Subject: Loading robot for our turning cells

We build turning cells for round aluminium flange blanks. Each cell needs a six-axis robot arm for 5 kg on its own pedestal, with a double gripper, so that one visit takes the finished part out and puts the next blank in. We expect to buy 800 a year.

The 5 kg counts at the tool flange, with gripper and parts included. Blanks are 110 to 115 mm across and weigh up to 0.5 kg each. The chuck's centre is 1,000 mm above the floor, and at that height the centre of the wrist must reach 1,250 mm from the robot's upright axis. The conveyor lies opposite the machine. We need at least 270 degrees of swing, and a half turn with full load in 2 seconds. Parts must come back to within ±0.1 mm.

The pedestal's foot has 800 x 800 mm of floor. Our hoist lifts 300 kg, and the whole robot has to hang on it.

The cells run two shifts at one swap a minute, at 10 to 45 °C and in coolant mist (IP54). The wiring should last five years. If the power fails the arm must stay where it is, and if the air fails the part must stay in the gripper. The end stop of the swing must hold the loaded arm at full speed; we accept renewing a small part afterwards. A damaged wrist should be exchanged in the cell within an hour.

A separate cabinet supplies three-phase 400 V and 24 V, and the hall has air at 6 bar. The tool flange must follow ISO 9409-1-40-4-M6, since we have other tools for it.

We can pay about 15,000 euros for arm, pedestal and gripper, without the cabinet.

The designer's answer:

## What the chuck and the conveyor ask

The shoulder should lie near chuck height. A pedestal of 500 mm and a shoulder 400 mm above it put it 900 mm over the floor. With 180 mm from upright axis to shoulder, a 600 mm link and a forearm of 620 mm set 120 mm above the elbow, the wrist's centre reaches 180 + 600 + √(620² + 120²) = 1,412 mm, and 1,407 mm at chuck height.

The worst holding case is the arm stretched level with 5 kg on it. The tool's weight acts about 80 mm before the flange, so 195 mm from the wrist's centre. I estimate 13 kg for the link, 27 kg for the forearm with its motors and 7 kg for the wrist:

- Shoulder: (13 × 0.30 + 27 × 0.65 + 7 × 1.15 + 5 × 1.42) × 9.81 ≈ 360 N m.
- Elbow: (27 × 0.05 + 7 × 0.55 + 5 × 0.82) × 9.81 ≈ 91 N m.

## Where the weight and the money go

| Choice | Taken | Rejected | Why it loses |
|---|---|---|---|
| Wrist motors | three at the forearm's rear | at the wrist | 3 × 2.1 kg moved 0.6 m forward adds 37 N m at the elbow, and a bulky wrist has to enter the machine |
| Shoulder | drive carries all | balancing spring | 360 N m is within the drive's rated 530 |
| Link arm | on one side | fork round the forearm | a fork needs second bearings and aligned bores; the reducers' own bearings take the tilt |
| Link material | aluminium | iron | 13 kg becomes about 34, which adds 62 N m, over a third of the shoulder's margin |
| Large castings | sand | metal dies | 800 a year at this price doesn't repay dies for such cored shapes |
| Wiring at the swing | loop round the reducer | through its centre | motor and pinion fill the centre; freeing it takes an offset motor and another gear stage |

The price also decides the drives. Swing and shoulder use the same type of motor and reducer, and the three wrist motors are alike.

## Six drives from three types of motor

| Axis | Holding need, N m | Motor × ratio, N m | Drive rated / peak, N m | Speed, °/s |
|---|---|---|---|---|
| A1 swing | none | 5.5 × 121 = 666 | 530 / 1,450 | 154 |
| A2 shoulder | 360 | 666 | 530 / 1,450 | 154 |
| A3 elbow | 91 | 2.6 × 107 = 278 | 220 / 500 | 228 |
| A4 forearm roll | 12 | 1 × 80 = 80 | 44 / 96 | 343 |
| A5 wrist bend | 12 | 1 × 81 = 81 | 29 / 56 | 384 |
| A6 flange | 1 | 1 × 50 = 50 | 21 / 44 | 721 |

A1 to A3 have cycloidal reducers with main bearings. The wrist has strain-wave reducers with crossed-roller bearings, for low backlash.

The stretched arm has about 60 kg m² about A1, rotor included. At rated torque it reaches 154 °/s in 2.69 × 60 / 530 = 0.3 s, so a half turn takes about 1.5 s.

Every motor has a spring-applied brake. At the shoulder it holds 9 × 121 = 1,089 N m.

In the link arm, the two flanks alone, taken as 10 x 80 mm at 58 mm from the middle, see about 17 MPa at the shoulder's peak torque. Fatigue at the hubs and core holes has still to be worked out.

## Three shafts in one forearm

Three nested shafts, 28, 18 and 12 mm across, run from the rear motors to the wrist. The middle motor drives the inner shaft through a jaw coupling; toothed belts drive the two tubes. Bevel gears and two more belts carry A5 and A6 onward.

The wrist must come off in an hour, so it is a unit. Each long shaft ends in a socket that slides on a stub in the wrist: splines on the tubes, a hexagon on the inner shaft. The same joints let the aluminium forearm grow more than the steel shafts. A pilot and a dowel place the wrist on the nose, and four M6 screws hold it.

The wrist has two oil rooms, closed by lip seals and O-rings. The belts run dry outside them.

## Stopping a full-speed swing

With the motor's rotor, the loaded arm carries ½ × 60 × 2.69² ≈ 220 J. I design the stop for 40 kN; if the force rises evenly to that, it takes the blow up over 11 mm. A 12 mm hardened pin carries the shear at 40,000 / 113 = 354 MPa, about half of what such pins bear. But it presses on its holes at 40,000 / (12 × 12) = 278 MPa, over the block's yield of 235, so it must reach deeper. Four M8 screws hold the block against tilting, with 40,000 × 28 / 71 ≈ 16 kN in each of the far two, of the 30 they stand. The arm slows at 40,000 × 0.184 / 60 ≈ 123 rad/s²; whether its castings and main bearings survive that must be calculated before release. The buffer doesn't survive this blow and is renewed.

## Hoses in the drum, conduit on the arm

Two braided hoses, 26 mm across, roll round the A1 reducer in opposite ways. Their runs lie 33.5 and 203.5 mm above the base's underside, so they turn on a radius of 85 mm, 3.3 times their diameter. They have 40.5 mm between reducer tower and stop wall, which leaves about 7 mm free on each side of them.

From the column, a 42 mm conduit follows the link arm to the forearm. The tool's air and sensor leads run in a separate sleeve with a loop that A4 and A6 can wind up.

## Holding the blank

Two bought grippers stand back to back. Each has a closing spring that keeps its grip without air. The fingers form a V of 140°, and 10 mm of jaw stroke covers blanks from 104 to 123 mm.

## Materials and processes at 800 a year

| Pieces | Material | Process and what it asks |
|---|---|---|
| Pedestal | S235 | laser cut, bent, welded; top faced after welding |
| Base frame | ductile iron | sand cast, milled; it doesn't move, so its weight costs no torque |
| Column, link arm, forearm, wrist body, cover, head | A356 | sand cast with draft and 3 mm stock on machined faces |
| Drum halves, connector box, lid | DC01 | laser cut, rolled or bent |
| Brackets, valve tray, ring plate | S235 | laser cut; bent where angled |
| Stop block | S235 | milled |
| A4 housing, spigot, bearing plate | 6061-T6 | turned |
| Motor plate, gripper adapter, gauge holders | 6061-T6 | milled |
| Pulleys | 7075-T6 | turned, teeth milled |
| Long shafts, thin wrist shafts | hardened shaft steel | sawn from ground stock, ends machined |
| Sockets, splined stubs, sleeves, cross shafts, tool flange | C45 | turned; splines broached or hobbed; seal tracks hardened and ground |
| Fingers | 42CrMo4 | investment cast |

Motors, reducers, bevel gears, bearings, seals, belts, grippers and valves are bought.

## Building it, and opening it again

1. Weld the pedestal, face its top and press in two pins, one flat-sided so that the hole pitches needn't agree closely.
2. Join base and column by the A1 reducer, lay the hoses, close the drum and bolt the base down.
3. Add the shoulder drive, the link arm and the forearm.
4. Slide the nested tubes in from the rear, then the inner shaft and the wrist motors.
5. Build, fill and test the wrist on the bench, and slide it on.
6. Wire, zero each axis at its gauge, and add the tool.

## Check against the brief

| Target | Verdict |
|---|---|
| 5 kg at the flange | met by the drives: 360 of 530 N m at the shoulder; tool about 3.7 kg plus two blanks 4.7 kg, not shown until weighed; if over 5, the adapter must be lightened |
| Blanks 110 to 115 mm | met: 104 to 123 |
| Reach 1,250 mm at chuck height | met: 1,407 |
| Swing 270° | met: 310 |
| Half turn in 2 s | met by estimate: 1.5 s |
| ±0.1 mm | to be tested |
| Foot within 800 mm | met: 720 |
| 300 kg, hanging on the hoist | mass met: about 234; to be tested in which pose it hangs straight on its one M12 eye, which then carries 340 kg |
| Two shifts, 10 to 45 °C, IP54 | IP54 missed at the drum and not shown at the motor plate, which needs a gasket; all to be tested once both are closed; motor torque at 45 °C to be asked of the maker |
| Wiring for five years | to be tested |
| Arm holds without power | met: brakes hold 1,089 N m at A2, 481 at A3, 104 at A4, 105 at A5 and 65 at A6, over three times the need |
| Part held without air | to be tested with the spring alone |
| Swing stop at full speed | to be tested with a deeper pin; the screws are sized for the blow |
| Wrist exchanged in an hour | to be tested |
| 400 V, 24 V, 6 bar | met: motors; brakes and valves; grippers |
| ISO flange | met; its 6 mm pin hole is open to a depth of 6 mm, and the gripper's adapter brings its own pin: one that stood 5 mm out of the flange would keep off every tool without a hole for it |
| 15,000 euros | not costed; drives, castings and wrist parts must be priced before release; shared drives, sand castings and bent sheet serve it, the many wrist parts work against it |

Trade-offs:

- The A5 buffers take a blow at teaching speed only. After one at full speed the wrist has to be inspected. This stays open: it takes larger buffers, or the buyer's agreement, which I have yet to ask for.
- Turning A4 also turns A5 and A6 a little, which the controller has to correct.

One I don't accept: the drum ends 3 to 6 mm under the column and is open round the stop block and at the rear, so mist can reach the hoses. The model has no seal there yet. A skirt on the column would strike the stop block, so a rubbing lip has to be worked out: with a face milled flat under the column, since the cast one slopes, with a way over the block, and with a plate at the rear that clears the column's lug and the earth wires. Before release the drum must be closed there, then sprayed and swung through its full travel, to see that it stays dry inside and the seal lasts.

design.py (build123d, millimetres) builds the pieces and their assembly, and ends with product, the parts list, where each made piece names the folder of its shop programs. Its other words: bodies: what moves as one, the first standing still; joins: how the copies of a body hold; joints: a tree, each at 0 in the pose drawn; couples: gears, screws, belts and cables; cables: drawn only; order: each copy with the way it comes from, and how far; show: about six seconds of the product at work; stands: false if it is held, hung or bolted down; mounted: what a wall, door or bench holds; yearly: how many are made in a year; spec: the ratings, loads, sizes and flows of such a product; drives: what moves each axis; tools: tool points with their payload. Part 1 of 6:

FILE: design.py
"""A six-axis industrial arm for 5 kg on a pedestal, with a double gripper."""

import math
from bisect import bisect
from functools import cache
from itertools import accumulate
from typing import NamedTuple

from build123d import *


# ---------------------------------------------------------------- axes
PEDESTAL_H, SHOULDER_X, SHOULDER_Z = 500, 180, 400
LINK_L, ELBOW_DROP, FOREARM_L, HEAD_L = 600, 120, 620, 115
POSE = {"A1": 0, "A2": -162, "A3": 158, "A4": -10, "A5": 10, "A6": 10}
TRAVEL = {"A1": (-155, 155), "A2": (-180, 65), "A3": (-15, 158), "A4": (-350, 350), "A5": (-130, 130), "A6": (-350, 350)}
SHOULDER, ELBOW = (SHOULDER_X, SHOULDER_Z), (0, -ELBOW_DROP)

# ---------------------------------------------------------------- shop sizes
STOCK, DRAFT = 3, 1.5  # on the machined faces of castings; degrees
EDGE_BREAK = 0.4  # on cut edges that a hand meets
LEAD_IN, PLAY, SLIP = 0.5, 0.04, 0.02  # chamfer of a seat; off a pilot; a hub's bore over its shaft, and a seat over its bearing
GRIP, TIGHT, TIGHTER, SPRUNG = 0.01, 0.04, 0.06, 0.1  # interference of a bearing on its journal (m5), of a steel and of an aluminium hub on a tube, and of a thin plug or a seal
RING_LEAD, SEAL_LEAD, SEAL_MOUTH = (0.75, 1.3), 20, 0.35  # the 30 degree mouth of a milled seat that an O-ring enters, across and along; degrees of a turned lead-in for a seal; how far that opens a lip seal's seat
PITCH = {3: 0.5, 4: 0.7, 5: 0.8, 6: 1, 8: 1.25, 10: 1.5, 12: 1.75, 16: 2}
CLEAR = {3: 3.4, 4: 4.5, 5: 5.5, 6: 6.6, 8: 9, 10: 11, 16: 17.5}
HEAD_D = {3: 5.5, 4: 7, 5: 8.5, 6: 10, 8: 13, 10: 16}  # ISO 4762
SINK = {3: 6.5, 4: 8, 5: 10, 6: 11, 8: 15, 10: 18}
KEY = {3: 2.5, 4: 3, 5: 4, 6: 5, 8: 6, 10: 8}
POINT, JIG_POINT, MOUTH = 140, 118, 4.5  # degrees of a drill's point on the mill and on the drill press; the face round a seat that lies deep


class Motor(NamedTuple):
    """A servomotor with an IEC flange; its shaft carries a DIN 6885 key, and is tapped at its end."""
    side: float
    length: float
    pilot: float
    circle: float
    screw: int
    flange: float
    shaft: float
    reach: float
    key: float
    tap: int


class Reducer(NamedTuple):
    """A gear unit, from its output face back: proud, then the flange of its case, then its pilot."""
    across: float
    proud: float
    flange: float
    pilot: float
    back: float
    circle: float
    count: int
    screw: int
    neck: float
    output: float
    taps: tuple  # (radius, angles) of each ring of tapped holes in the output
    tap: int
    bore: float
    ratio: int


def threefold(*angles):
    return tuple(a + 120 * k for k in range(3) for a in angles)


# The sizes and ratings of motors and reducers are those of catalogue units
BIG_MOTOR = Motor(126, 215, 110, 130, 8, 14, 24, 50, 8, 6)
ELBOW_MOTOR = Motor(96, 185, 80, 100, 6, 12, 19, 40, 6, 6)
WRIST_MOTOR = Motor(72, 134, 60, 75, 5, 9, 14, 30, 5, 5)
BIG_GEAR = Reducer(186, 8, 18, 150, 42, 170, 16, 8, 150, 132, ((54, threefold(-38, -19, 0, 19, 38)), (36, threefold(-15, 15))), 8, 40, 121)
ELBOW_GEAR = Reducer(140, 8, 16, 110, 38, 126, 16, 6, 112, 100, ((38, threefold(-33, -11, 11, 33)),), 6, 34, 107)
A4_GEAR = Reducer(122, 13, 12, 96, 26, 110, 12, 5, 100, 96, ((42, (69, 111, 249, 291)),), 6, 34, 80)
A5_GEAR = Reducer(98, 15, 10, 70, 4, 88, 12, 4, 78, 70, ((24, tuple(a + 90 * k for k in range(4) for a in (32, 58))),), 5, 20, 80)
A6_GEAR = Reducer(82, 8, 9, 60, 16, 73, 12, 4, 64, 52, ((20, tuple(22.5 + 45 * k for k in range(8))),), 4, 20, 50)
MOTOR_GAP, ELBOW_MOTOR_GAP = 44, 52  # from a reducer's back to its motor's face
OUTPUT_SEAT = 3  # how deep a casting takes a reducer's output
OUTPUT_SEAL = 54  # the bore of the O-ring in a cycloidal reducer's output face
DOWEL, DOWEL_L, DOWEL_AT, DOWEL_GRIP = 6, 16, 60, 0.02  # clocks an output, at that angle on its outer ring; there it is flat-sided toward the pilot, and so tight in its casting (r6)
# An axis is mastered where its gauge's pin drops into the notch on the next link: A1 at -60, A2 at -90, A3 at 90, A4 at 0, A5 at -90 and A6 at 0 degrees
GAUGE, LONG_GAUGE, SHORT_GAUGE, GAUGE_SEAT, NOTCH_W = 8, 27, 13, 20, 2  # a cartridge's thread; from its seat to the notched face; the face under its collar; the notch's width


# ---------------------------------------------------------------- pedestal
FOOT_D, FOOT_T, FOOT_BORE, ANCHOR_CIRCLE, ANCHOR_D, ANCHOR_SINK = 720, 20, 300, 630, 22, 30
TOP_W, TOP_T, TOP_R = 380, 22, 22
WALL_T, WALL_R, WALL_LOW, WALL_HIGH, WELD_GAP = 6, 18, 424, 346, 0.7
STUD, STUD_L, STUD_SQUARE = 16, 70, 256
TOP_STOCK, TOP_ISLAND, TOP_BORE, TOP_FIXTURE = 3, 160, 100, 130  # the top is faced after welding, round an island that lies inside the base
BASE_PIN, BASE_PIN_L, BASE_PIN_UP, BASE_PINS = 12, 24, 10, ((0, -128), (0, 128))  # they locate the base on it
PIN_GRIP, BASE_PIN_MOUTH = 0.03, 13.5  # the second pin is flat-sided toward the first, and tight in its hole (r6); the lead-in of their holes
PIN_WAIST, PIN_LAND, PIN_NOSE = 0.75, 0.25, 0.25  # of a flat-sided pin, as shares of its diameter: its waist, each of the two lands that it bears on, and its tapered nose

# ---------------------------------------------------------------- base, with z = 0 at its underside
BASE_W, BASE_R, BASE_T, BASE_SEAT = 312, 26, 15, 13
DRUM_D, DRUM_T, DRUM_TOP, RIM_H = 310, 1.5, 207, 14
DRUM_HALF = (0.2, 160)  # degrees from the front
DRUM_SCREW_Z, DRUM_SCREW_AT = 22, (-152, -12, 12, 152)
TOWER_D, TOWER_TOP_D, TOWER_WALL, TOWER_ROOF = 186, 152, 9, 22
A1_Z = 146  # the reducer's output face
POST_X, STOP_Z, STOP_W, STOP_H, STOP_X = 156, 185, 45, 45, 204
# The stop of A1 and the column's lug bear 40 kN, the blow of the stretched arm at full speed and load; the buffer is renewed after it
STOP_PITCH, STOP_SCREW_X, STOP_PIN, STOP_BUFFER = 26, 192, (12, 24), (184, STOP_Z)  # four screws of class 10.9 round a hardened shear pin
STOP_WALL, STOP_RAMP, STOP_WALL_TOP = (133.5, 153), ((126, 17), (141, 34)), 204  # the stop's wall follows the drum: its radii at the foot, and radius and angle at both ends of a ramp
REAR_X, REAR_W, REAR_TOP, WINDOW_Z, WINDOW_D = -158, 92, 150, 85, 50
BUFFER_D, BUFFER_L, BUFFER_STUD, BUFFER_STUD_L = 20, 15, 6, 10
A1_NOTCH_R, A1_NOTCH_Z, A1_DRAIN, A1_DRAIN_Y, OIL_WELL = 143, 205, (18, 136), -72, (46, 13.5)  # the drain lies behind the right drum
BASE_EARTHS, BASE_EARTH_Z, LUG_SEAT = ((-148, 10), (-148, -10)), REAR_TOP - 2, 24
FOOT_SCREW_X, FOOT_SCREW_Z = 158, 7.5  # on a flat at the front of the foot; it takes the cell's bonding strap
# The harness of A1 runs in two braided hoses, which close on their cables and roll round the tower in opposite ways
HOSE_D, HOSE_R, HOSE_HELD = 26, 113.5, {"base": 42, "column": 38}  # over a wall of 1, and the radius of its way; degrees each way from the rear at which its ends are held
CLIP_D, CLIP_L, CLIP_H, CLIP_STEM, CLIP_SEAT, GROMMET = 31, 14, 18.5, 22, 2.5, (42, 24, 3)  # a hose's holder; bore, length and flange of the window's grommet

# ---------------------------------------------------------------- connector box, leaning on the rear of the base
BOX_AT, BOX_LEAN = (-246, 0, 80), 20
BOX_W, BOX_H, BOX_DEEP, BOX_T, BOX_BEND = 170, 230, 90, 1.5, 1.5
BOX_HANG, BOX_HANG_IN, LID_SCREW, LID_LIP = (-50, 60), 16, (-85, 85), 26
BRACKET_T, BRACKET_LOW, BRACKET_HIGH = 3, 18, 160
BOARD_W, BOARD_H, BOARD_T, BOARD_AT, BOARD_INSET, STANDOFF_H = 130, 76, 1.6, 66, 5, 8
MOTOR_SOCKET_Y, DATA_SOCKET_Y, SOCKET_OUT, AIR_INLET, UNION_D = 22, -58, 50, (24, 16), 14
BAR_X, BAR_STUDS, BAR_SECTION, BAR_FOOT, BAR_WAYS, BAR_PITCH = -62, 100, (10, 12), 2, 8, 9  # the earth bar, with a terminal each for the socket, the frame and the six motors
FOAM_T, FOAM_W, LID_GAP = 3, 10, 2

# ---------------------------------------------------------------- column, in the frame of the base
DISC_D, DISC_LOW, DISC_TOP, DISC_WALL, A1_BOSS = 322, 210, 234, 12, 184
A1_CASE_Z = A1_Z + BIG_GEAR.proud + BIG_GEAR.flange
A1_MOTOR_Z = A1_CASE_Z + BIG_GEAR.back + MOTOR_GAP
A2_Y = -92  # the reducer's output face
A2_CASE_Y = A2_Y + BIG_GEAR.proud + BIG_GEAR.flange
A2_MOTOR_Y = A2_CASE_Y + BIG_GEAR.back + MOTOR_GAP
NECK_R, HOOD_R, HOOD_WALL, HOOD_FROM, SIDE_Y, WELL_Y, WELL_X = 95, 107, 11, -22, 80, 67, 72
SIDE_TAIL, SIDE_FRONT = (-104, 292), 150
LUG_X, LUG_W, LUG_LOW, NOSE_X, NOSE_W, WING = -198, 56, 177, 178, 70, (164, 107)
LUG_FAN = ((LUG_X + 2, 40), (-138, 82), (-112, 70))  # the flange that spreads the lug's load into the disc and the sides
A2_STOP_X, A2_STOP_W, A2_STOP_Z, A2_FRONT_STOP = 24, 34, 315, 67  # the rear stop; the angle at which a buffer meets the front of the wing
HARNESS_X, HARNESS_Z, HARNESS_D, A1_FILLER = -124, 238, 50, (0, 246)
GLAND_BORE, GLAND_PITCH, GLAND_T, GLAND_H, GLAND_NECK = 40, 66, 8, 22, 18  # the harness's glands
COLUMN_EARTHS, SPOT_Y, NOSE_TAPS = ((-34, 296), (-30, 323), (76, 262)), 3 - SIDE_Y, ((-20, 223), (20, 223))
A2_GAUGE_R, A2_GAUGE_AT, A2_NOTCH_Y = 115, 108, -106  # the gauge lies so many degrees from the link arm
A1_GAUGE_AT, A2_PLUG_R = 60, 71  # the gauge of A1, and the two plugs beside the A2 motor
EYE, EYE_Y, EYE_Z = 12, 22, 510
COLUMN_CLAMP = (-38, -118, 240)

# ---------------------------------------------------------------- link arm, with x from A2 to A3
HUB_R, TIP_R, WAIST_R, LINK_PARTING, LINK_DRAFT = 86, 60, 5500, -134, 6
LINK_INNER, CROWN = (-108, -124), ((-92, -156), (270, -202), (666, -151))
LINK_WALL, LINK_EDGES, CAVITY = 8, (6, 8), (104, 524)  # the radii of the outer and the inner edge
LINK_FLANK = 13  # the two side walls at the parting, thick enough to feed the corners along them as the casting freezes
SCOOP_Y, SCOOP_W, SCOOP, SCOOP_SLOPE, SCOOP_R = -172, 50, (50, 560), 40, 16
RECESS_Y, RECESS_R, RECESS_SLOPE, PLUG_BOSS = -135, (67, 47), 5, (50, 44)
OIL_FLOOR = -122  # the floor of the oil room behind each plug
A3_Y = -106  # the reducer's output face
LINK_BUFFERS, BUFFER_BOSS_R = ((160, -101, 62), (517, -108, 30)), 11.5  # x, y and half the length of each boss
LINK_EAR, A3_NOTCH_Y, LINK_EARTH = (70, 62, A2_GAUGE_R, 16), -98, (250, 0)  # the ear for the gauge of A2
LINK_CLAMPS, LINK_PAD_Y, CORE_HOLES, CORE_PLUG_D = (300, 358), -196, (196, 452), 32  # the two plugged holes carry the core
CONDUIT_D, CLAMP_W, CLAMP_L, CLAMP_H, CLAMP_PITCH = 42, 22, 70, 52, 54
TIE_BORE, TIE_W, TIE_T = 31, 4.8, 1.3

# ---------------------------------------------------------------- forearm, with x along A4 from over the elbow
REAR_FACE, PLATE_T, NOSE_FACE = -72, 12, 348
MOTOR_FACE = REAR_FACE - PLATE_T
# x, half width, bottom, top, fullness
FOREARM_ROWS = ((-76, 115, -54, 46, 3.6), (-48, 115, -54, 47, 3.6), (-18, 110, -54, 47, 3.4), (30, 95, -53, 47, 3), (80, 76, -51, 47, 2.6), (130, 60, -49, 47, 2.3),
                (180, 50, -48, 47, 2.1), (230, 47, -47, 47, 2), (275, 49, -49, 49, 2), (305, 56, -56, 56, 2), (330, 61, -61, 61, 2), (352, 61, -61, 61, 2))
# the blend from the elbow up into the forearm: z, x from and to, y from and to, fullness
WEB_ROWS, WEB_MID = ((-112, -60, 66, -80, -20, 5), (-78, -64, 86, -81, -4, 4), (-50, -66, 116, -83, 14, 3), (-24, -68, 146, -85, 30, 2.4), (0, -68, 160, -86, 34, 2.1), (26, -66, 140, -80, 28, 2.1)), -30
FOREARM_WALL, BULKHEAD, BULKHEAD_CORE, NOSE_BORE = 7, (-10, 6), 41, 66
BULKHEAD_BEARING_X = BULKHEAD[0] + 2  # between a retaining ring and a shoulder
PLATE_W, PLATE_H, PLATE_R, PLATE_Z = 226, 94, 34, -4
BELT_SPAN, BELT_DROP = 75, 6  # the outer motors lie so far from A4, so many degrees below it
MOTOR_SLIDE, PLATE_SCREW = (3, 1), 4  # they slide in long seats, inward to enter their belts and outward to tension them, on screws a size under their holes
REAR_SLOT, BELT_WAY = (208, 66), (56, 6)  # the mouth of the belts' room; width and depth of the A5 belt's way in the plate
A3_CASE_Y = A3_Y + ELBOW_GEAR.proud + ELBOW_GEAR.flange
A3_MOTOR_Y = A3_CASE_Y + ELBOW_GEAR.back + ELBOW_MOTOR_GAP
BARREL_R, BARREL_TO, THROAT_R = 71, -46, 61
NOSE_CIRCLE, NOSE_FLANGE, SCALLOP_FROM, SCALLOP_IN = 104, 14, 284, 30
PEGS, PEG_D, PEG_Z, CAP_AT, CAP_Z, CAP_D = (-12, 88), 34, 58, (-42, -52), 47, 24
KEEL_X, KEEL_Y, KEEL_Z, KEEL_EARTH = 130, (-30, -6), -56, 18
A3_STOP, A3_STOP_T, A3_STOP_PLAN = 160, 30, ((13, -9), (13, 60), (-55, 60), (-55, 28), (-24, 28), (-24, -9))  # the angle, and the lug about the buffer's end
A3_REAR_STOP, REAR_LUG = -17, (-63, -99, 23, 30)  # the angle, and the middle and the size of the lug under the rear corner
A3_GAUGE_Z, A3_EAR = -ELBOW_DROP - LINK_L + LINK_BUFFERS[1][0], (-80, -69)

# ---------------------------------------------------------------- wrist, about its centre
HOUSING_L = 70
A4_X = NOSE_FACE + HOUSING_L + A4_GEAR.flange + A4_GEAR.proud - FOREARM_L  # the reducer's output face
# x, cover side, other side, half height, fullness
WRIST_ROWS = ((-181, -54, 54, 54, 2), (-166, -57, 59, 58, 2.1), (-140, -57, 64, 55, 2.6), (-100, -56, 71, 47, 3.4), (-62, -55, 75, 40, 4.2), (-25, -55, 77, 40, 5), (41, -55, 77, 40, 5))
CHEEK_Y, COVER_Y, CHEEK_R, CHEEK_WAIST, CHEEK_REAR = -37.5, -58, 44, (-66, 39), (-163, 48)
GASKET_T, GASKET_SET = 1, 0.8  # free and squeezed
THROAT_X, THROAT_SLOPE = -55, 45  # the head swings into a wedge of so many degrees each way
A5_BUFFER, A5_BUFFER_STUD = (15, 8), (4, 10)  # diameter and length; one in each face of the wedge meets the rim of the A6 reducer and ends the travel of A5
A5_BUFFER_AT, A5_BUFFER_SEAT = 50, (17, 4)  # from the wedge's tip; diameter and depth of its cast seat
BELT_FLOOR, BELT_ROOM, BELT_ROOM_X, COVER_ROOF, COVER_TOP = -46, 55, -157.5, -73.5, -79
COVER_SCREWS = ((-151, 38), (-83, 33), (5, 35))
COVER_PLUG_X, COVER_PLUG_D = -38, 36  # the face round the plug over the belts' rollers
A5_Y, A5_CROSS_X, A6_CROSS_X, HEAD_Y = 52, -130, -90, -36
A5_CASE_Y = A5_Y - A5_GEAR.proud - A5_GEAR.flange
FLANGE_T, FLANGE_NOTCH = 16, 3  # the notch of A6 lies so far from the flange's back, and its gauge wholly behind the tool's face
A6_X = HEAD_L - FLANGE_T
A6_CASE_X = A6_X - A6_GEAR.proud - A6_GEAR.flange
HEAD_R, SNOUT_R, HEAD_ROOM, HEAD_CORE, HEAD_LEDGE = 44, 35.5, 32, 34, 25
HEAD_PLUG_Y, HEAD_BOSS = -8, (30, 47)  # one plug lies in the head's underside, and one in a boss at its back, so wide and so far from A5
A4_NOTCH_X, A4_NOTCH_R, A4_HOLDER_Z = -174.5, 58, 36  # the holder's bar reaches forward over the reducer to the wrist body
A5_GAUGE_R, A6_HOLDER_X, A6_HOLDER_Y, SIDE_RIB = 57, 71, 42, (-105, 72, 15)  # the rib on the wrist's side: its x and y, and the z of its two tapped holes
HOLDER_W, HOLDER_END, A4_HOLDER_T, A6_HOLDER_T, HOLDER_FOOT, A4_HOLDER_SPOTS, A6_HOLDER_SPOTS = 15, 7, 15, 10, (18, 40, 7), ((0, -13), (0, 13)), ((-6, 0), (6, 0))
A6_HOLDER_W, A6_PAD = 18, (55, 83)  # its pad on the head, from and to
SPRING_PIN, SPRING_PIN_IN, A4_HOLDER_PINS, A6_HOLDER_PINS = (3, 14), 5, ((-5.5, -4), (5.5, 4)), ((-12, -4), (0, 4))  # two fix each holder without play
SPIGOT_D, SPIGOT_L, A4_FACE_SEAL, A5_FACE_SEAL = 56, 9, 62, 74  # the last two: the bores of O-rings in the faces of those reducers
SPIGOT_CIRCLE, PLATE_CIRCLE, CARRIER_GAP = 46, 60, 0.5  # spigot and bearing plate each have four screws of their own, and stand clear of the piece that closes their seat
PULLER_POCKETS, PULLER_GROOVE = (29, (135, 315), 10, 3), (50.7, 1, 2)  # radius, angles, width and depth of the room for two claws, and the groove in the trunnion's bearing that they grip
SADDLE_D, SADDLE_H, PAD_RELIEF, SLEEVE_DOWEL, DOWEL_IN = 80, 2.5, 38, (7, 12), 2.5  # the half seat of the A5 reducer's output, and the hollow dowel that clocks it

BEARINGS = {"698": (8, 19, 6), "6001": (12, 28, 8), "6201": (12, 32, 10), "6802": (15, 24, 5), "6902": (15, 28, 7), "6804": (20, 32, 7), "6805": (25, 37, 7), "6806": (30, 42, 7), "6807": (35, 47, 7), "6808": (40, 52, 7)}
NEEDLES, NEEDLE_GRIP = {8: (12, 8), 12: (16, 14), 18: (24, 12)}, 0.03  # HK0808, HK1214 and HK1812 by their shafts; a drawn cup takes its size from its seat
WARM_GRIP = 0.045  # of an outer ring that turns in aluminium (S7), so that it is still tight at 85 C
LIGHT_GRIP = 0.005  # of a bearing on a hollow journal that the needle bearing inside it swells
SEALS = {8: (12, 3), 16: (24, 4), 18: (24, 3), 35: (47, 7)}  # seat and width of the lip seal on each shaft
LIP_LEADS = {8: 0.75, 16: 1, 18: 0.75, 35: 1.5}  # how far under its track the cone begins that opens each lip
RINGS = {8: (7.4, 10), 15: (14, 18), 30: (28.8, 33.5), 19: (20, 16), 24: (25, 21), 28: (29.2, 24.5), 42: (43.2, 37.5), 47: (48.4, 42.5)}  # groove and free edge of the retaining ring on a shaft or in a bore
RING_GROOVE, RING_T, RING_LIP = 0.8, 0.75, 1
SHIMS, SHIM = {12: 17, 13: 19, 15: 19}, 0.5  # bore and outside; each is chosen from 0.3 to 0.7 thick, to set a mesh; between two stops they go in pairs that add up to 1
KEY_L, KEYS = 8, {"Key": (3, 1.8, 1.3), "Small key": (2, 1.2, 1)}  # DIN 6885 A, square: width, and how deep it lies in shaft and hub
END_SCREW, END_RECESS, END_GAP = 5, 16, 0.3  # it draws a keyed hub against its shoulder, by a washer that stands clear of the shaft's end
CORD, GROOVE = 2, (2.65, 1.55)  # an O-ring's cord, and the width and depth of its groove
MITRE_MODULE, MITRE_TEETH, MITRE_FACE, MITRE_HUB, PINNED_HUB, MITRE_RECESS = 1, 30, 5, 22, 18, 1
MITRE_NOSE, MITRE_BACK, MITRE_PIN, PINNED_BACK, PIN_D, PIN_L = 12, 22, 23, 28, 3, 16  # from the apex; the smallest gear is pinned through a longer hub
SLEEVE_D, SLEEVE_FROM, SLEEVE_TO, SLEEVE_SEAL, GEAR_PASS = 35, MITRE_BACK + SHIM, 58.5, 34, 33  # a cartridge, from the apex of its gears
SLEEVE_FLANGE, SLEEVE_FLATS, SLEEVE_T, SLEEVE_SCREW, SLEEVE_SEAT = 53, 39, 3, 22, 40
TRUNNION_D, TRUNNION_FLANGE, TRUNNION_CIRCLE, TRUNNION_SEAT, TRUNNION_SEAL = 40, 51.5, 46, 32, 27
INNER_D, CROSS_D, HOLLOW_D, HOLLOW_BORE = 8, 12, 15, 9  # the shafts where they carry their gears
HOLLOW_FLATS, SEAL_LAND, HOLLOW_LAND = 13.5, 16, 18  # two flats drive the gear on a hollow shaft, so that no keyway cuts its rim; the seals' tracks on the cross shafts and the hollow shaft
# Each long shaft slides on its stub in the wrist: the tubes by greased involute splines, the inner shaft by a hexagon
SPLINE_MODULE, SPLINE_TEETH, SPLINE_L, SPLINE_NECK, SPLINE_GAP, DRIVE_PLAY = 0.5, {"outer": 53, "middle": 33}, 10, {"outer": 13, "middle": 7}, 2, 0.03  # the neck is the hob's run-out
HEXAGON, HEXAGON_L, HEXAGON_BORE = 5.5, 14, 5.6
TUBES = {"outer": (28, 24), "middle": (18, 14), "inner": (12, 7)}  # ground, as sold
TUBE_SEATS = {"outer": 27.8, "middle": 17.8}  # the bores of the hubs that are pressed on their reground ends
BELT_PITCH, BELT_W, BELT_T, BELT_PLD = 5, 9, 1.5, 0.57  # HTD 5M
TOOTH_ROOT, TOOTH_TIP, TOOTH_FLANK, TOOTH_DEEP = 1.6, 0.48, 6, 2.16  # its pulleys' grooves: radii at root and tip, degrees of the flank, and depth
PULLEY_L, PULLEY_BOSS, PULLEY_RIM, PULLEY_FACE, PULLEY_RECESS, REAR_TEETH, WRIST_TEETH = 12.5, 0.5, 1, 10.5, 3.5, 30, 24
ROLLER_POSTS, ROLLER_THROW, ROLLER_BAYS = {"A6": (-53, 16), "A5": (-41, -7)}, 2, {"A6": 38, "A5": 44}  # each belt has a back roller on an eccentric of its own
WRIST_BELTS = {"A6": 310, "A5": 395}  # pitch lengths
REAR_BELTS = {"A4": -58.5, "A5": -71.5}  # the middle of each, on the forearm's x
COUPLING_D, COUPLING_HUB, COUPLING_GAP, COUPLING_SCREW = 30, 11, 13, (-10.5, 3.5)  # a jaw coupling of size 14, and the seat of each hub's clamping screw
CAM_L, A5_PLATE_Y, FRONT_BEARING_X, THROAT_CAP, END_CAP_GRIP = 10, 19, -77.5, (-65, 4), 0.3
# ISO 9409-1-40-4-M6
FLANGE_D, FLANGE_CIRCLE, FLANGE_RECESS, FLANGE_RECESS_DEEP = 50, 40, 25, 4

# ---------------------------------------------------------------- tool, with x from the flange's face
ADAPTER_NECK, ADAPTER_L, ADAPTER_W, ADAPTER_H = 52, 102, 80, 50
NECK_SECTION, TOOL_PIN_DEEP, TOOL_PIN_OUT = (52, 48, 10), 6, 5  # width, height and corner radius; how deep the flange's pin hole is open for a tool's own pin, and how far the adapter's pin stands out
GRIPPER_X, GRIPPER_T, GRIPPER_L, GRIPPER_H, GRIPPER_PITCH = 79, 40, 116, 36, 26
JAW_L, JAW_W, JAW_H, JAW_Y, STROKE = 30, 36, 22, 39, 10
FINGER_T, STEM_W, FORK_W, FORK_GAP, FINGER_OUT, FINGER_KNEE, FINGER_H = 12, 16, 52, 24, 28, (14, 38), 80
FINGER_VEE, VEE_PROUD, SERRATION = 140, 5, (3, 1.2, 7)  # the prongs' faces, and how far their outer edges stand in; pitch, depth and count of their teeth
FINGER_FOOT, FINGER_PITCH, RING_PLATE_T, RING_PLATE_SPOTS = (36, 16, 7), 25, 4, ((-34, -14), (-34, 14))
ELBOW_BRACKET_T, ELBOW_BRACKET_X, ELBOW_CLAMP = 5, 154, (-80, -66)
ELBOW_BRACKET_Y = (-93, -66, -42, 6)  # the edges of the clamp's seat, and of the upper leg
RING_D, RING_BORE, RING_L, RING_CIRCLE, TOOL_RING = 48, 28, 44, 38, (-94, 28)
TRAY_T, TRAY_W, TRAY, TRAY_RING_Z = 4, 70, (-172, 108), 102
JUNCTION_X, JUNCTION_L, JUNCTION_W, JUNCTION_H, JUNCTION_LID = -123, 106, 112, 68, 14
TERMINALS = (30, 76, 28)  # the block in it
VALVE_X, VALVE_Y, VALVE, MANIFOLD_H = 42, 22, (66, 18, 26), 12


# ---------------------------------------------------------------- features
WAYS = {"+X": (1, 0, 0), "-X": (-1, 0, 0), "+Y": (0, 1, 0), "-Y": (0, -1, 0), "+Z": (0, 0, 1), "-Z": (0, 0, -1)}
LOW = (Align.CENTER, Align.CENTER, Align.MIN)
HIGH = (Align.CENTER, Align.CENTER, Align.MAX)


def polar(radius, angles, about=(0, 0)):
    return [(about[0] + radius * math.cos(math.radians(a)), about[1] + radius * math.sin(math.radians(a))) for a in angles]


def circle_of(count, across, about=(0, 0)):
    """Evenly spaced places that straddle the axes."""
    return polar(across / 2, [(k + 0.5) * 360 / count for k in range(count)], about)


def corners(a, b, about=(0, 0)):
    return [(about[0] + u * a / 2, about[1] + v * b / 2) for u, v in ((1, 1), (-1, 1), (-1, -1), (1, -1))]


def on(way, level, spots=((0, 0),)):
    """Planes that look along way at that level; a spot gives the two other coordinates in the order x, y, z."""
    k = "XYZ".index(way[1])
    return [Plane((*spot[:k], level, *spot[k:]), x_dir=(0, 1, 0) if k == 0 else (1, 0, 0), z_dir=WAYS[way]) for spot in spots]


def radial(radius, z, angles):
    return [Plane((x, y, z), x_dir=(0, 0, 1), z_dir=(x, y, 0)) for x, y in polar(radius, angles)]


def side_view(y):
    """A sketch plane at y on which (u, v) is (x, z); it looks along -Y."""
    return Plane.XZ.offset(-y)


def tan(degrees):
    return math.tan(math.radians(degrees))


class Cut(NamedTuple):
    """Round features of one size. Their planes look out of the metal; over is the metal above them that goes too, core the hole that is there already.
    kind: "face" or "pocket" (milled), "seat" (H7, with a lead-in), "sink" (flat-bottomed), "countersink" (90 degrees), "notch" (a countersink drawn along the plane's x, so far as depth),
    "drill", "ream" or "tap" (depth is the thread's)."""
    name: str
    kind: str
    at: list
    d: float
    depth: float = 0
    over: float = 0
    core: float = 0
    point: float = POINT
    lead: tuple = (LEAD_IN, LEAD_IN)

    @property
    def drilled(self):
        """Diameter and full depth of the drill."""
        if self.kind == "tap":
            return round(self.d - PITCH[self.d] + 0.01, 1), self.depth + 3 * PITCH[self.d]
        return (round(self.d - (0.2 if self.d < 13 else 0.5), 1), self.depth + (2 if self.point == POINT else 0.5)) if self.kind == "ream" else (self.d, self.depth)

    def shape(self):
        r, top = self.d / 2, self.over + 0.01
        if self.kind == "notch":
            vee = Face(Wire.make_polygon([(-self.depth / 2, y, z) for y, z in ((0, -r), (r + top, top), (-r - top, top))]))
            return Solid.extrude(vee, (self.depth, 0, 0)).fuse(*(Pos(s * self.depth / 2, 0, -r) * Solid.make_cone(0, r + top, r + top) for s in (-1, 1)))
        mouth = [(r + MOUTH, top), (r + MOUTH, 0)] if self.over else [(r + self.lead[0], top)]
        wall = [*mouth, (r + self.lead[0], 0), (r, -self.lead[1])] if self.kind == "seat" else [(r, top)]
        wall.append((r, -self.depth))
        if self.kind == "countersink":
            wall.append((0, -r))
        elif self.kind in ("drill", "tap", "ream"):
            d, deep = self.drilled
            wall += [(d / 2, -self.depth), (d / 2, -deep)] * (self.kind != "drill") + [(0, -deep - d / 2 / tan(self.point / 2))]
        else:
            wall.append((0, -self.depth))
        return Solid.revolve(Face(Wire.make_polygon([(x, 0, z) for x, z in [(0, top), *wall]])), 360, Axis.Z)


def machine(cuts):
    """Takes the features out of the part that is being built."""
    for cut in cuts:
        tool = cut.shape()
        add([plane * tool for plane in cut.at], mode=Mode.SUBTRACT)


def notch(at, length):
    return Cut("notch", "notch", at, NOTCH_W, length, over=1)


def named(cuts, name):
    return next(cut for cut in cuts if cut.name == name)


def turned(profile, plane=Plane.XY, mode=Mode.ADD):
    """Revolves a closed profile of (radius, height) about the plane's z."""
    revolve(Face(Wire.make_polygon([plane.from_local_coords((r, 0, z)) for r, z in profile])), Axis(plane.origin, plane.z_dir), mode=mode)


def stepped(*steps):
    """The profile of a solid of (diameter, from, to) steps."""
    return [(0, steps[0][1]), *((d / 2, z) for d, a, b in steps for z in (a, b)), (0, steps[-1][2])]


def tube(outer, bore, low, high, edge=0.0):
    """The profile of a ring with chamfered outer edges."""
    r = outer / 2
    return [(bore / 2, low), *([(r - edge, low), (r, low + edge), (r, high - edge), (r - edge, high)] if edge else [(r, low), (r, high)]), (bore / 2, high)]


def tangent(centre, radius, point, side):
    """Where a line from the point touches the circle."""
    dx, dy = point[0] - centre[0], point[1] - centre[1]
    return polar(radius, [math.degrees(math.atan2(dy, dx) + side * math.acos(radius / math.hypot(dx, dy)))], centre)[0]


def output_spots(gear, about=(0, 0)):
    return [spot for radius, angles in gear.taps for spot in polar(radius, angles, about)]


def case_spots(gear, about=(0, 0)):
    return circle_of(gear.count, gear.circle, about)


def dowel_spot(gear, about=(0, 0), turn=1):
    return polar(gear.taps[0][0], [turn * DOWEL_AT], about)


def bearing_seat(size, grip=0):
    """The bore for a ball bearing. Its outer ring slips in where it stands still under its load; where it turns it is tight, and the bearing has the clearance C4."""
    return BEARINGS[size][1] + (-grip or SLIP)


def journal(size, low, grip=GRIP):
    """The step of a shaft under a ball bearing."""
    bore, _, width = BEARINGS[size]
    return bore + grip, low, low + width


def ring_groove(d, face, way):
    """The groove of the ring that holds something at that face, and lies toward +1 or -1 of it."""
    return (RINGS[d][0], *sorted((face, face + way * RING_GROOVE)))


def cord_groove(d, z):
    return d - 2 * GROOVE[1], z - GROOVE[0] / 2, z + GROOVE[0] / 2


def motor_spots(motor, about=(0, 0)):
    return circle_of(4, motor.circle, about)


def drafted(sketch, ahead, behind, draft=DRAFT):
    """Extrudes a sketch that lies in the parting both ways, with draft."""
    for amount in (ahead, -behind):
        if amount:
            extrude(sketch, amount, taper=draft)


def lozenge(low, high, parting, reach, draft=DRAFT):
    """The outline (across, along the pull) of a slab from low to high at its thinnest, reach from the parting, with draft on both faces."""
    grow = reach * tan(draft)
    return [(low, parting - reach), (high, parting - reach), (high + grow, parting), (high, parting + reach), (low, parting + reach), (low - grow, parting)]


def ear_outline(y, root, width, tip, radius):
    """A tab on the z axis, from its width at the root to the middle of its round tip."""
    way = 1 if tip > root else -1
    a, b = (tangent((0, tip), radius, (s * width / 2, root), s * way) for s in (-1, 1))
    with BuildSketch(side_view(y)) as outline:
        with BuildLine():
            ThreePointArc(a, (0, tip + way * radius), b)
            Polyline(b, (width / 2, root), (-width / 2, root), a)
        make_face()
    return outline.sketch


def ear(y0, y1, root, width, tip, radius):
    """Such a tab on a casting that is parted at z = 0, with draft on its two faces."""
    with BuildPart() as tab:
        extrude(ear_outline(y1 + 5, root, width, tip, radius), y1 - y0 + 10, (0, -1, 0))
        with BuildSketch(Plane.YZ):
            Polygon(*lozenge(y0, y1, 0, abs(tip) + radius + 1, 1.1), align=None)
        extrude(amount=width, both=True, mode=Mode.INTERSECT)
    return tab.part


# ---------------------------------------------------------------- sculpted bodies
def section(x, y0, y1, z0, z1, n, mid, slope, side):
    """The outline across X at x: y0 to y1 wide at height mid, z0 to z1 high. n: 2 an ellipse, 3 full, 6 nearly square; (above, below) if they differ. Both halves lean in from mid by slope, the draft."""
    y, half, edges = (y0 + y1) / 2, (y1 - y0) / 2, []
    for high, power in zip((z1 - mid, z0 - mid), n if isinstance(n, tuple) else (n, n)):
        if abs(high) < 1e-6:
            edges.append(Edge.make_line((x, y1, mid), (x, y0, mid)))
            continue
        lean = min(slope * abs(high), 0.6 * half)
        turns = [k * math.pi / 400 for k in range(401)]
        rise = [abs(math.sin(t)) ** (2 / power) if 0 < k < 400 else 0 for k, t in enumerate(turns)]
        fine = [Vector(x, y + (half - lean * r) * math.copysign(abs(math.cos(t)) ** (2 / power), math.cos(t)), mid + high * r) for t, r in zip(turns, rise)]
        run = [0, *accumulate((b - a).length for a, b in zip(fine, fine[1:]))]
        spots = [(bisect(run, s := run[-1] * k / 12) - 1, s) for k in range(1, 12)]
        points = [fine[0], *(fine[i] + (fine[i + 1] - fine[i]) * ((s - run[i]) / (run[i + 1] - run[i])) for i, s in spots), fine[-1]]
        ways = [Vector(0, -lean, way * high).normalized() * (run[-1] / 12) for way in (1, -1)]
        edges.append(Edge.make_spline(points, ways, parameters=list(range(13)), scale=False))
    return Wire([edges[side < 0], Edge.make_line((x, y0, mid), (x, y1, mid))] if side else edges)


def rounded(s, depth, how):
    """Rows that close the end s over depth: a "dome", a barrel about "y" or "z" (which narrows at its tip, for draft), or "flat" with an edge of that radius."""
    x, y0, y1, z0, z1, n, mid = s
    y, out = (y0 + y1) / 2, []
    for f in (0.12, 0.2, 0.3, 0.4, 0.5, 0.6, 0.7, 0.8, 0.87, 0.93, 0.97, 0.99, 1):
        fy, fz = {"dome": (f, f), "y": (1, f), "z": (f, 1 - (1 - f) ** 4 * 1.3), "flat": (1, 1)}[how]
        edge = abs(depth) * (1 - f) * (how == "flat")
        out.append((x + depth * (1 - math.sqrt(1 - f * f)), y + (y0 - y) * fy + edge, y + (y1 - y) * fy - edge, mid + (z0 - mid) * fz + edge, mid + (z1 - mid) * fz - edge, n, mid))
    return out


def even(rows):
    """Rows at even steps, on curves that pass through the given ones and never overshoot them: a loft through uneven sections bulges."""
    flat = [(*r[:5], *(r[5] if isinstance(r[5], tuple) else (r[5], r[5])), r[6]) for r in rows]
    steps = [math.hypot(b[0] - a[0], max(abs(v - u) for u, v in zip(a[1:5], b[1:5]))) for a, b in zip(flat, flat[1:])]
    rates = [[(v - u) / h for u, v in zip(a, b)] for a, b, h in zip(flat, flat[1:], steps)]
    slopes = [rates[0], *([2 * p * q / (p + q) if p * q > 0 else 0 for p, q in zip(a, b)] for a, b in zip(rates, rates[1:])), rates[-1]]
    out, count = [], min(max(round(sum(steps) / 15), 20), 40)
    for i in range(count):
        s, k = i * sum(steps) / (count - 1), 0
        while k < len(steps) - 1 and s > steps[k]:
            s, k = s - steps[k], k + 1
        t, h = s / steps[k], steps[k]
        r = [(1 + 2 * t) * (1 - t) ** 2 * a + t * (1 - t) ** 2 * h * p + t * t * (3 - 2 * t) * b + t * t * (t - 1) * h * q for a, b, p, q in zip(flat[k], flat[k + 1], slopes[k], slopes[k + 1])]
        out.append((*r[:5], (r[5], r[6]), r[7]))
    return out


def laid(rows, wall, start, end, past):
    rows = [(*r[:5], r[5] if len(r) > 5 else 2.5, r[6] if len(r) > 6 else (r[3] + r[4]) / 2) for r in rows]
    if wall:
        slope = lambda k, i: (rows[min(k + 1, len(rows) - 1)][i] - rows[max(k - 1, 0)][i]) / (rows[min(k + 1, len(rows) - 1)][0] - rows[max(k - 1, 0)][0])
        rows = [(r[0], *(r[i] + wall * math.hypot(1, slope(k, i)) * (1 if i % 2 else -1) for i in range(1, 5)), *r[5:]) for k, r in enumerate(rows)]
    for way, how in ((1, start), (-1, end)):
        first, rest = (rows[0], rows[1:]) if way > 0 else (rows[-1], rows[-2::-1])
        first = (first[0] + way * (wall if how else -past * bool(wall)), *first[1:])
        rows = ((rounded(first, way * max(how[0] - wall, 1), how[1]) if how else [first]) + rest)[::way]
    return even(rows)


def body(rows, wall=0.0, start=None, end=None, side=0, past=1.0, draft=1.5, at=Plane.XY):
    """A smooth solid along X through rows (x, y0, y1, z0, z1, n, mid); n and mid may be left off; mid = z0 (a flat bottom) is for solid bodies with square or dome ends only.
    start, end: (depth, "dome", "y", "z" or "flat") closes that end inside the first or last x, round or with an edge radius, and the next row lies further in than depth; None cuts it square and leaves it open.
    With wall: the room inside, which runs past an open end. side: 1 or -1 gives only what lies above or below mid; a room then reaches 1 past it, so that a half shell is the one less the other. at: where X, Y and Z lie."""
    rows = [(*r[:6], r[6] - side * bool(wall)) for r in laid(rows, wall, start, end, past)]
    near = [(rows[max(k - 1, 0)], rows[min(k + 1, len(rows) - 1)]) for k in range(len(rows))]
    steep = [min(math.hypot(1, max(abs(b[1] - a[1]), abs(b[2] - a[2])) / (b[0] - a[0])), 4) for a, b in near]
    return Solid.make_loft([at * section(*r, math.tan(math.radians(draft)) * s, side) for r, s in zip(rows, steep)])


# ---------------------------------------------------------------- base frame
STUD_SPOTS = corners(STUD_SQUARE, STUD_SQUARE)
REAR_SPOTS = corners(68, 76, (0, WINDOW_Z))
STOP_SPOTS = corners(STOP_PITCH, STOP_PITCH, (0, STOP_Z))
CLIP_ANGLES = {body: (180 + angle, 180 - angle) for body, angle in HOSE_HELD.items()}
A1_ROOF, FIXTURE_HOLES = A1_Z - TOWER_ROOF, circle_of(4, 250)

BASE_CUTS = [
    Cut("foot", "face", on("-Z", 0), 450, over=STOCK, core=160),
    Cut("screw face", "face", on("-Z", A1_ROOF), 126, over=STOCK),
    Cut("output screws", "drill", on("-Z", A1_ROOF, output_spots(BIG_GEAR)), CLEAR[8], TOWER_ROOF + 8),
    Cut("studs", "drill", on("-Z", 0, STUD_SPOTS), CLEAR[STUD], BASE_T + 1),
    Cut("fixture holes", "drill", on("-Z", 0, FIXTURE_HOLES), CLEAR[6], BASE_T + 1),
    Cut("pins", "ream", on("-Z", 0, BASE_PINS), BASE_PIN + SLIP, BASE_T + 1),
    Cut("pin mouths", "countersink", on("-Z", 0, BASE_PINS), BASE_PIN_MOUTH),
    Cut("hose holders", "tap", on("-Z", 0, polar(HOSE_R, CLIP_ANGLES["base"])), 5, BASE_T + 2),
    Cut("top", "face", on("+Z", A1_Z + OUTPUT_SEAT), 166, over=STOCK),
    Cut("output seat", "seat", on("+Z", A1_Z + OUTPUT_SEAT), BIG_GEAR.output, OUTPUT_SEAT),
    Cut("dowel", "ream", on("+Z", A1_Z, dowel_spot(BIG_GEAR)), DOWEL, DOWEL_L / 2),
    Cut("oil well", "pocket", on("+Z", A1_Z), *OIL_WELL),
    Cut("notch face", "face", on("+Z", A1_NOTCH_Z, [(A1_NOTCH_R, 0)]), 64, over=STOCK),
    notch(on("+Z", A1_NOTCH_Z, [(A1_NOTCH_R, 0)]), 14),
    Cut("earth face", "face", on("+Z", BASE_EARTH_Z, [(BASE_EARTHS[0][0], 0)]), REAR_W + 8, over=STOCK),
    Cut("earth screws", "tap", on("+Z", BASE_EARTH_Z, BASE_EARTHS), 5, 11),
    Cut("drain face", "sink", on("-Y", A1_DRAIN_Y, [A1_DRAIN]), 16, over=8),
    Cut("drain", "tap", on("-Y", A1_DRAIN_Y, [A1_DRAIN]), 10, 10.5),
    Cut("drain way", "drill", on("-Y", A1_DRAIN_Y, [A1_DRAIN]), 6.6, -A1_DRAIN_Y - 6),
    Cut("washer seats", "sink", on("+Z", BASE_SEAT, STUD_SPOTS), 34, over=BASE_T - BASE_SEAT),
    Cut("stop screws", "tap", on("+X", POST_X, STOP_SPOTS), 8, 23, point=JIG_POINT),
    Cut("stop pin", "ream", on("+X", POST_X, [(0, STOP_Z)]), STOP_PIN[0], STOP_PIN[1] / 2, point=JIG_POINT),
    Cut("foot screw", "tap", on("+X", FOOT_SCREW_X, [(0, FOOT_SCREW_Z)]), 5, 12, point=JIG_POINT),
    Cut("bracket screws", "tap", on("-X", REAR_X, REAR_SPOTS), 6, 11, point=JIG_POINT),
    Cut("drum screws", "tap", radial(DRUM_D / 2 - DRUM_T, DRUM_SCREW_Z, DRUM_SCREW_AT), 5, 10, point=JIG_POINT),
]


@cache
def base_form():
    """The base's outside as it is cast: a foot with a rim for the drum, a tower for the reducer, a post at the rear, and at the front a wall with the stop's pad."""
    top, rim = A1_Z + OUTPUT_SEAT + STOCK, DRUM_D / 2 - DRUM_T - 0.05
    with BuildPart() as wall:
        (inner, outer), low = STOP_WALL, BASE_T - 1
        lean = (STOP_WALL_TOP - low) * tan(1.1)
        turned([(inner, low), (outer, low), (outer - lean, STOP_WALL_TOP), (inner + lean, STOP_WALL_TOP)])
        with BuildSketch(Plane.XY.offset(low)) as plan:  # its ends are ramps, on which a hose glides past
            half = [polar(radius, [angle])[0] for radius, angle in (*STOP_RAMP, (DISC_D / 2 + 40, STOP_RAMP[1][1]))]
            Polygon(*half[::-1], *((x, -y) for x, y in half), align=None)
            fillet(plan.vertices().group_by(Axis.X)[0], 6)
        extrude(amount=STOP_WALL_TOP - low + 1, taper=1.1, mode=Mode.INTERSECT)
    with BuildPart() as form:
        with BuildSketch(Plane.XY.offset(-STOCK)):
            RectangleRounded(BASE_W, BASE_W, BASE_R)
            Circle(DISC_D / 2)
        extrude(amount=BASE_T + STOCK, taper=3)
        fillet(form.faces().sort_by(Axis.Z)[-1].edges(), 2)
        turned([(rim - 12, BASE_T - 1), (rim, BASE_T - 1), (rim - 0.3, BASE_T + RIM_H), (rim - 9, BASE_T + RIM_H)])
        turned([(0, 0), (TOWER_D / 2 + 6, 0), (TOWER_D / 2 + 6, BASE_T - 1), (TOWER_D / 2, BASE_T + 6), (TOWER_TOP_D / 2, top), (0, top)])
        with BuildSketch(Plane.XY.offset(-STOCK)), Locations((REAR_X + 8, 0)):
            RectangleRounded(28, REAR_W + 6, 6)
        extrude(amount=REAR_TOP + STOCK, taper=1.1)
        add(wall.part)
        with BuildSketch(Plane.XY.offset(STOP_Z - STOP_H / 2)), Locations((POST_X + STOCK, 0)):
            RectangleRounded(POST_X + STOCK - STOP_WALL[0] - 4, STOP_W + 1, 3, align=(Align.MAX, Align.CENTER))
        extrude(amount=A1_NOTCH_Z + STOCK - STOP_Z + STOP_H / 2, taper=1.1)
    return form.part


TOWER_MOUTH = TOWER_D - 2 * TOWER_WALL + 4


@cache
def base_cores():
    """The room in the tower, and the flat face of the rear post with its window."""
    inner, roof = TOWER_TOP_D / 2 - TOWER_WALL + 2, A1_ROOF - STOCK
    with BuildPart() as tower:
        turned([(0, -STOCK), (TOWER_MOUTH / 2, -STOCK), (inner, roof - 5), (inner - 5, roof), (0, roof)])
    with BuildPart() as rear:
        with Locations((REAR_X, 0, -STOCK)):
            Box(10, REAR_W + 16, REAR_TOP + STOCK, align=(Align.MAX, Align.CENTER, Align.MIN))
        turned(stepped((WINDOW_D, REAR_X - 1, REAR_X + 24)), on("+X", 0, [(0, WINDOW_Z)])[0])
    return tower.part, rear.part


@cache
def make_base_frame():
    with BuildPart() as base:
        add(base_form())
        add(list(base_cores()), mode=Mode.SUBTRACT)
        with Locations((POST_X, 0, STOP_Z - STOP_H / 2 - 2)):
            Box(10, 2 * STOP_W, 2 * STOP_H, align=(Align.MIN, Align.CENTER, Align.MIN), mode=Mode.SUBTRACT)
        with Locations((FOOT_SCREW_X, 0, BASE_T + 1)):
            Box(10, BASE_W / 2, 2 * BASE_T, align=(Align.MIN, Align.CENTER, Align.MAX), mode=Mode.SUBTRACT)
        machine(BASE_CUTS)
    return base.part


# ---------------------------------------------------------------- column
GLAND_SPOTS = [(0, s * GLAND_PITCH / 2) for s in (-1, 1)]
A1_GAUGE, A2_NOTCH = on("+Z", A1_NOTCH_Z + LONG_GAUGE, polar(A1_NOTCH_R, [A1_GAUGE_AT])), polar(A2_GAUGE_R, [A2_GAUGE_AT + 90], SHOULDER)
COLUMN_CUTS = [
    Cut("A1 case face", "face", on("-Z", A1_CASE_Z), 204, over=8, core=140),
    Cut("A1 case seat", "seat", on("-Z", A1_CASE_Z), BIG_GEAR.pilot, BIG_GEAR.back + 1, core=BIG_GEAR.pilot - 2 * STOCK, lead=RING_LEAD),
    Cut("A1 case screws", "tap", on("-Z", A1_CASE_Z, case_spots(BIG_GEAR)), 8, 19),
    Cut("hose holders", "tap", on("-Z", DISC_TOP - DISC_WALL, polar(HOSE_R, CLIP_ANGLES["column"])), 5, 12),
    Cut("harness hole", "seat", on("+Z", HARNESS_Z, [(HARNESS_X, 0)]), HARNESS_D, HARNESS_Z - DISC_TOP + DISC_WALL + 6),
    Cut("gland screws", "tap", on("+Z", HARNESS_Z, [(HARNESS_X, y) for _, y in GLAND_SPOTS]), 5, 10),
    Cut("A1 motor seat", "seat", on("+Z", A1_MOTOR_Z), BIG_MOTOR.pilot, 28, core=BIG_MOTOR.pilot - 2 * STOCK, lead=RING_LEAD),
    Cut("A1 motor screws", "tap", on("+Z", A1_MOTOR_Z, motor_spots(BIG_MOTOR)), 8, 18, point=JIG_POINT),
    Cut("clamp screws", "tap", on("+Z", COLUMN_CLAMP[2], [(COLUMN_CLAMP[0], COLUMN_CLAMP[1] + s * CLAMP_PITCH / 2) for s in (-1, 1)]), 5, 12, point=JIG_POINT),
    Cut("eye face", "face", on("+Z", EYE_Z, [(SHOULDER_X, EYE_Y - 8)]), 68, over=2 * STOCK),
    Cut("eye", "tap", on("+Z", EYE_Z, [(SHOULDER_X, EYE_Y)]), EYE, 23),
    Cut("A2 case face", "face", on("-Y", A2_CASE_Y, [SHOULDER]), 2 * NECK_R + 4, over=SIDE_Y + A2_CASE_Y + 1, core=140),
    Cut("A2 case seat", "seat", on("-Y", A2_CASE_Y, [SHOULDER]), BIG_GEAR.pilot, BIG_GEAR.back + 1, core=BIG_GEAR.pilot - 2 * STOCK, lead=RING_LEAD),
    Cut("A2 case screws", "tap", on("-Y", A2_CASE_Y, case_spots(BIG_GEAR, SHOULDER)), 8, 19),
    Cut("earth faces", "sink", on("-Y", SPOT_Y, COLUMN_EARTHS), LUG_SEAT, over=4),
    Cut("earth screws", "tap", on("-Y", SPOT_Y, COLUMN_EARTHS), 5, 13),
    Cut("notch face", "face", on("-Y", A2_NOTCH_Y, A2_NOTCH), 24, over=STOCK),
    notch([on("-Y", A2_NOTCH_Y, A2_NOTCH)[0].rotated((0, 90 - A2_GAUGE_AT, 0))], 20),
    Cut("gauge face", "sink", A1_GAUGE, GAUGE_SEAT, over=STOCK),
    Cut("gauge", "tap", A1_GAUGE, GAUGE, DISC_WALL + 3),
    Cut("nose screws", "tap", on("+X", NOSE_X, NOSE_TAPS), 6, 10, point=JIG_POINT),
    Cut("filler face", "sink", on("+Y", -SPOT_Y, [A1_FILLER]), 16, over=5),
    Cut("A1 filler", "tap", on("+Y", -SPOT_Y, [A1_FILLER]), 10, 26),
    Cut("A2 motor face", "face", on("+Y", A2_MOTOR_Y, [SHOULDER]), 173, over=STOCK + 1, core=100),
    Cut("A2 motor seat", "seat", on("+Y", A2_MOTOR_Y, [SHOULDER]), BIG_MOTOR.pilot, 28, core=BIG_MOTOR.pilot - 2 * STOCK, lead=RING_LEAD),
    Cut("A2 motor screws", "tap", on("+Y", A2_MOTOR_Y, motor_spots(BIG_MOTOR, SHOULDER)), 8, 18),
    Cut("A2 filler and drain", "tap", on("+Y", A2_MOTOR_Y, polar(A2_PLUG_R, (90, 270), SHOULDER)), 10, 34),
]
MOTOR_PAD = (BIG_MOTOR.side + 2, 36)  # side and corner radius of the raised seat of the A1 motor


def buffer_end(k, angle, about):
    """The middle of the face of the link arm's lower buffer k, with the arm at that angle."""
    x, _, half = LINK_BUFFERS[k]
    return polar(half + BUFFER_L, [-90 - angle], polar(x, [-angle], about)[0])[0]


def teardrop(radius, tail, y):
    """The column from the side: round the shoulder, and running down to the rear of the disc."""
    low = DISC_TOP - 6
    top, front = tangent(SHOULDER, radius, tail, -1), polar(radius, [-100], SHOULDER)[0]
    with BuildSketch(side_view(y)) as view:
        with BuildLine():
            ThreePointArc(top, (SHOULDER_X + radius, SHOULDER_Z), front)
            Polyline(front, (SIDE_FRONT - 12, front[1] - 14), (SIDE_FRONT - 12, low), (tail[0] - 16, low), tail, top)
        make_face()
        fillet(view.vertices().sort_by_distance((*tail, 0))[0], 30)
    return view.sketch


@cache
def column_form():
    """The column's outside as it is cast, parted at y = 0."""
    with BuildPart() as disc:
        with BuildSketch(Plane.XY.offset(DISC_LOW - 10)) as plan:
            Circle(DISC_D / 2)
            with BuildLine():
                Polyline((0, 0), (100, -WING[1] - 4), (WING[0] - 4, -WING[1]), (WING[0] + 1, -NOSE_W / 2 - 14), (NOSE_X - 1, -NOSE_W / 2), (NOSE_X, 0), (NOSE_X - 1, NOSE_W / 2), (140, NOSE_W), close=True)
            make_face()
            fillet(plan.vertices().filter_by(lambda v: v.X > 100 and abs(v.Y) > 1), 8)
        extrude(amount=DISC_TOP - DISC_LOW + 20)
        with BuildSketch(Plane.YZ):
            Polygon(*[(y, z) for z, y in lozenge(DISC_LOW + 3.2, DISC_TOP - 1, 0, DISC_D / 2 + 1, 1.1)], align=None)
        extrude(amount=DISC_D, both=True, mode=Mode.INTERSECT)
    with BuildPart() as sides:
        drafted(teardrop(NECK_R, SIDE_TAIL, 0), SIDE_Y, SIDE_Y - 8)
        fillet(sides.faces().sort_by(Axis.Y)[0].edges().filter_by(lambda e: e.center().Z > DISC_TOP + 40 and e.length > 25), 4)
    with BuildPart() as hood:
        drafted(teardrop(HOOD_R, (SIDE_TAIL[0] - 3, SIDE_TAIL[1] + 4), 0), -HOOD_FROM, SIDE_Y)
        for end, radius in ((0, 11), (-1, 5)):
            fillet(hood.faces().sort_by(Axis.Y)[end].edges().filter_by(lambda e: e.center().Z > DISC_TOP + 56 and e.length > 20), radius)
    with BuildPart() as fan:
        with BuildSketch(Plane.XY.offset(DISC_LOW)) as plan:
            Polygon((LUG_X + 1, 0), *((x, -y) for x, y in LUG_FAN), (LUG_FAN[-1][0] + 2, 0), *LUG_FAN[::-1], align=None)
            fillet(plan.vertices().filter_by(lambda v: abs(v.Y) > 1), 10)
        extrude(amount=HARNESS_Z - DISC_LOW)
        with BuildSketch(Plane.YZ):
            Polygon(*[(y, z) for z, y in lozenge(DISC_LOW + 3.6, HARNESS_Z - 2, 0, LUG_FAN[1][1] + 1, 1.1)], align=None)
        extrude(amount=DISC_D, both=True, mode=Mode.INTERSECT)
    with BuildPart() as form:
        add([disc.part, sides.part, hood.part, fan.part])
        with BuildSketch(side_view(0), mode=Mode.PRIVATE) as lug:  # the lug that meets the base's buffers
            with Locations(((LUG_X - DISC_D / 2 - 3) / 2, (LUG_LOW + DISC_TOP) / 2)):
                RectangleRounded(-LUG_X - DISC_D / 2 - 3, DISC_TOP - LUG_LOW, 6)
            with Locations((-DISC_D / 2 - 3, (DISC_LOW + DISC_TOP) / 2 + 1)):
                Rectangle(30, DISC_TOP - DISC_LOW - 2)
        drafted(lug.sketch, LUG_W / 2, LUG_W / 2)
        with BuildSketch(side_view(0)), Locations((A2_STOP_X, (A2_STOP_Z + DISC_TOP) / 2 - 3)):  # the stop of A2
            RectangleRounded(A2_STOP_W + 5, A2_STOP_Z - DISC_TOP + 11, 8)
        extrude(amount=WING[1], taper=DRAFT)
        with BuildSketch(side_view(0), mode=Mode.PRIVATE) as stop:  # its front stop, square to the buffer
            x, z = buffer_end(0, A2_FRONT_STOP, SHOULDER)
            front = [(x + 2.7 + (z - level) / tan(A2_FRONT_STOP), level) for level in (DISC_LOW + 1.6, DISC_TOP + 1.5)]
            Polygon((DISC_D / 2 - 10, front[0][1]), *front, (DISC_D / 2 - 10, front[1][1]), align=None)
            fillet(stop.vertices(), 3)
        drafted(stop.sketch, WING[1] + 1, 0, 1.1)
        turned([(0, SIDE_Y - 6), (10, SIDE_Y - 6), (8, STOCK - A2_NOTCH_Y), (0, STOCK - A2_NOTCH_Y)], on("-Y", 0, A2_NOTCH)[0])
        with BuildSketch(side_view(0)), Locations((COLUMN_CLAMP[0], COLUMN_CLAMP[2] - 5)):
            RectangleRounded(CLAMP_W + 12, 19, 5)
        extrude(amount=-COLUMN_CLAMP[1] + CLAMP_L / 2, taper=1.1)
        with BuildSketch(side_view(0), mode=Mode.PRIVATE) as pad, Locations((SHOULDER_X, EYE_Z - 7)):  # for the lifting eye
            RectangleRounded(36, 20, 3)
        drafted(pad.sketch, 14, EYE_Y + 17, 1.1)
        turned(stepped((A1_BOSS, A1_CASE_Z - STOCK, DISC_LOW + 6)))
        with BuildSketch(Plane.XY.offset(DISC_TOP - 6)), Locations((HARNESS_X, 0)):  # for the harness's gland
            Ellipse(HARNESS_D / 2 + 4.5, GLAND_PITCH / 2 + 10)
        extrude(amount=HARNESS_Z - DISC_TOP + 7)
        turned([(0, A2_MOTOR_Y + STOCK), (HOOD_R - HOOD_WALL - 9, A2_MOTOR_Y + STOCK), (HOOD_R - HOOD_WALL - 4, A2_MOTOR_Y + STOCK + 5), (HOOD_R - HOOD_WALL, SIDE_Y + 1), (0, SIDE_Y + 1)], on("+Y", 0, [SHOULDER])[0], Mode.SUBTRACT)
    return form.part
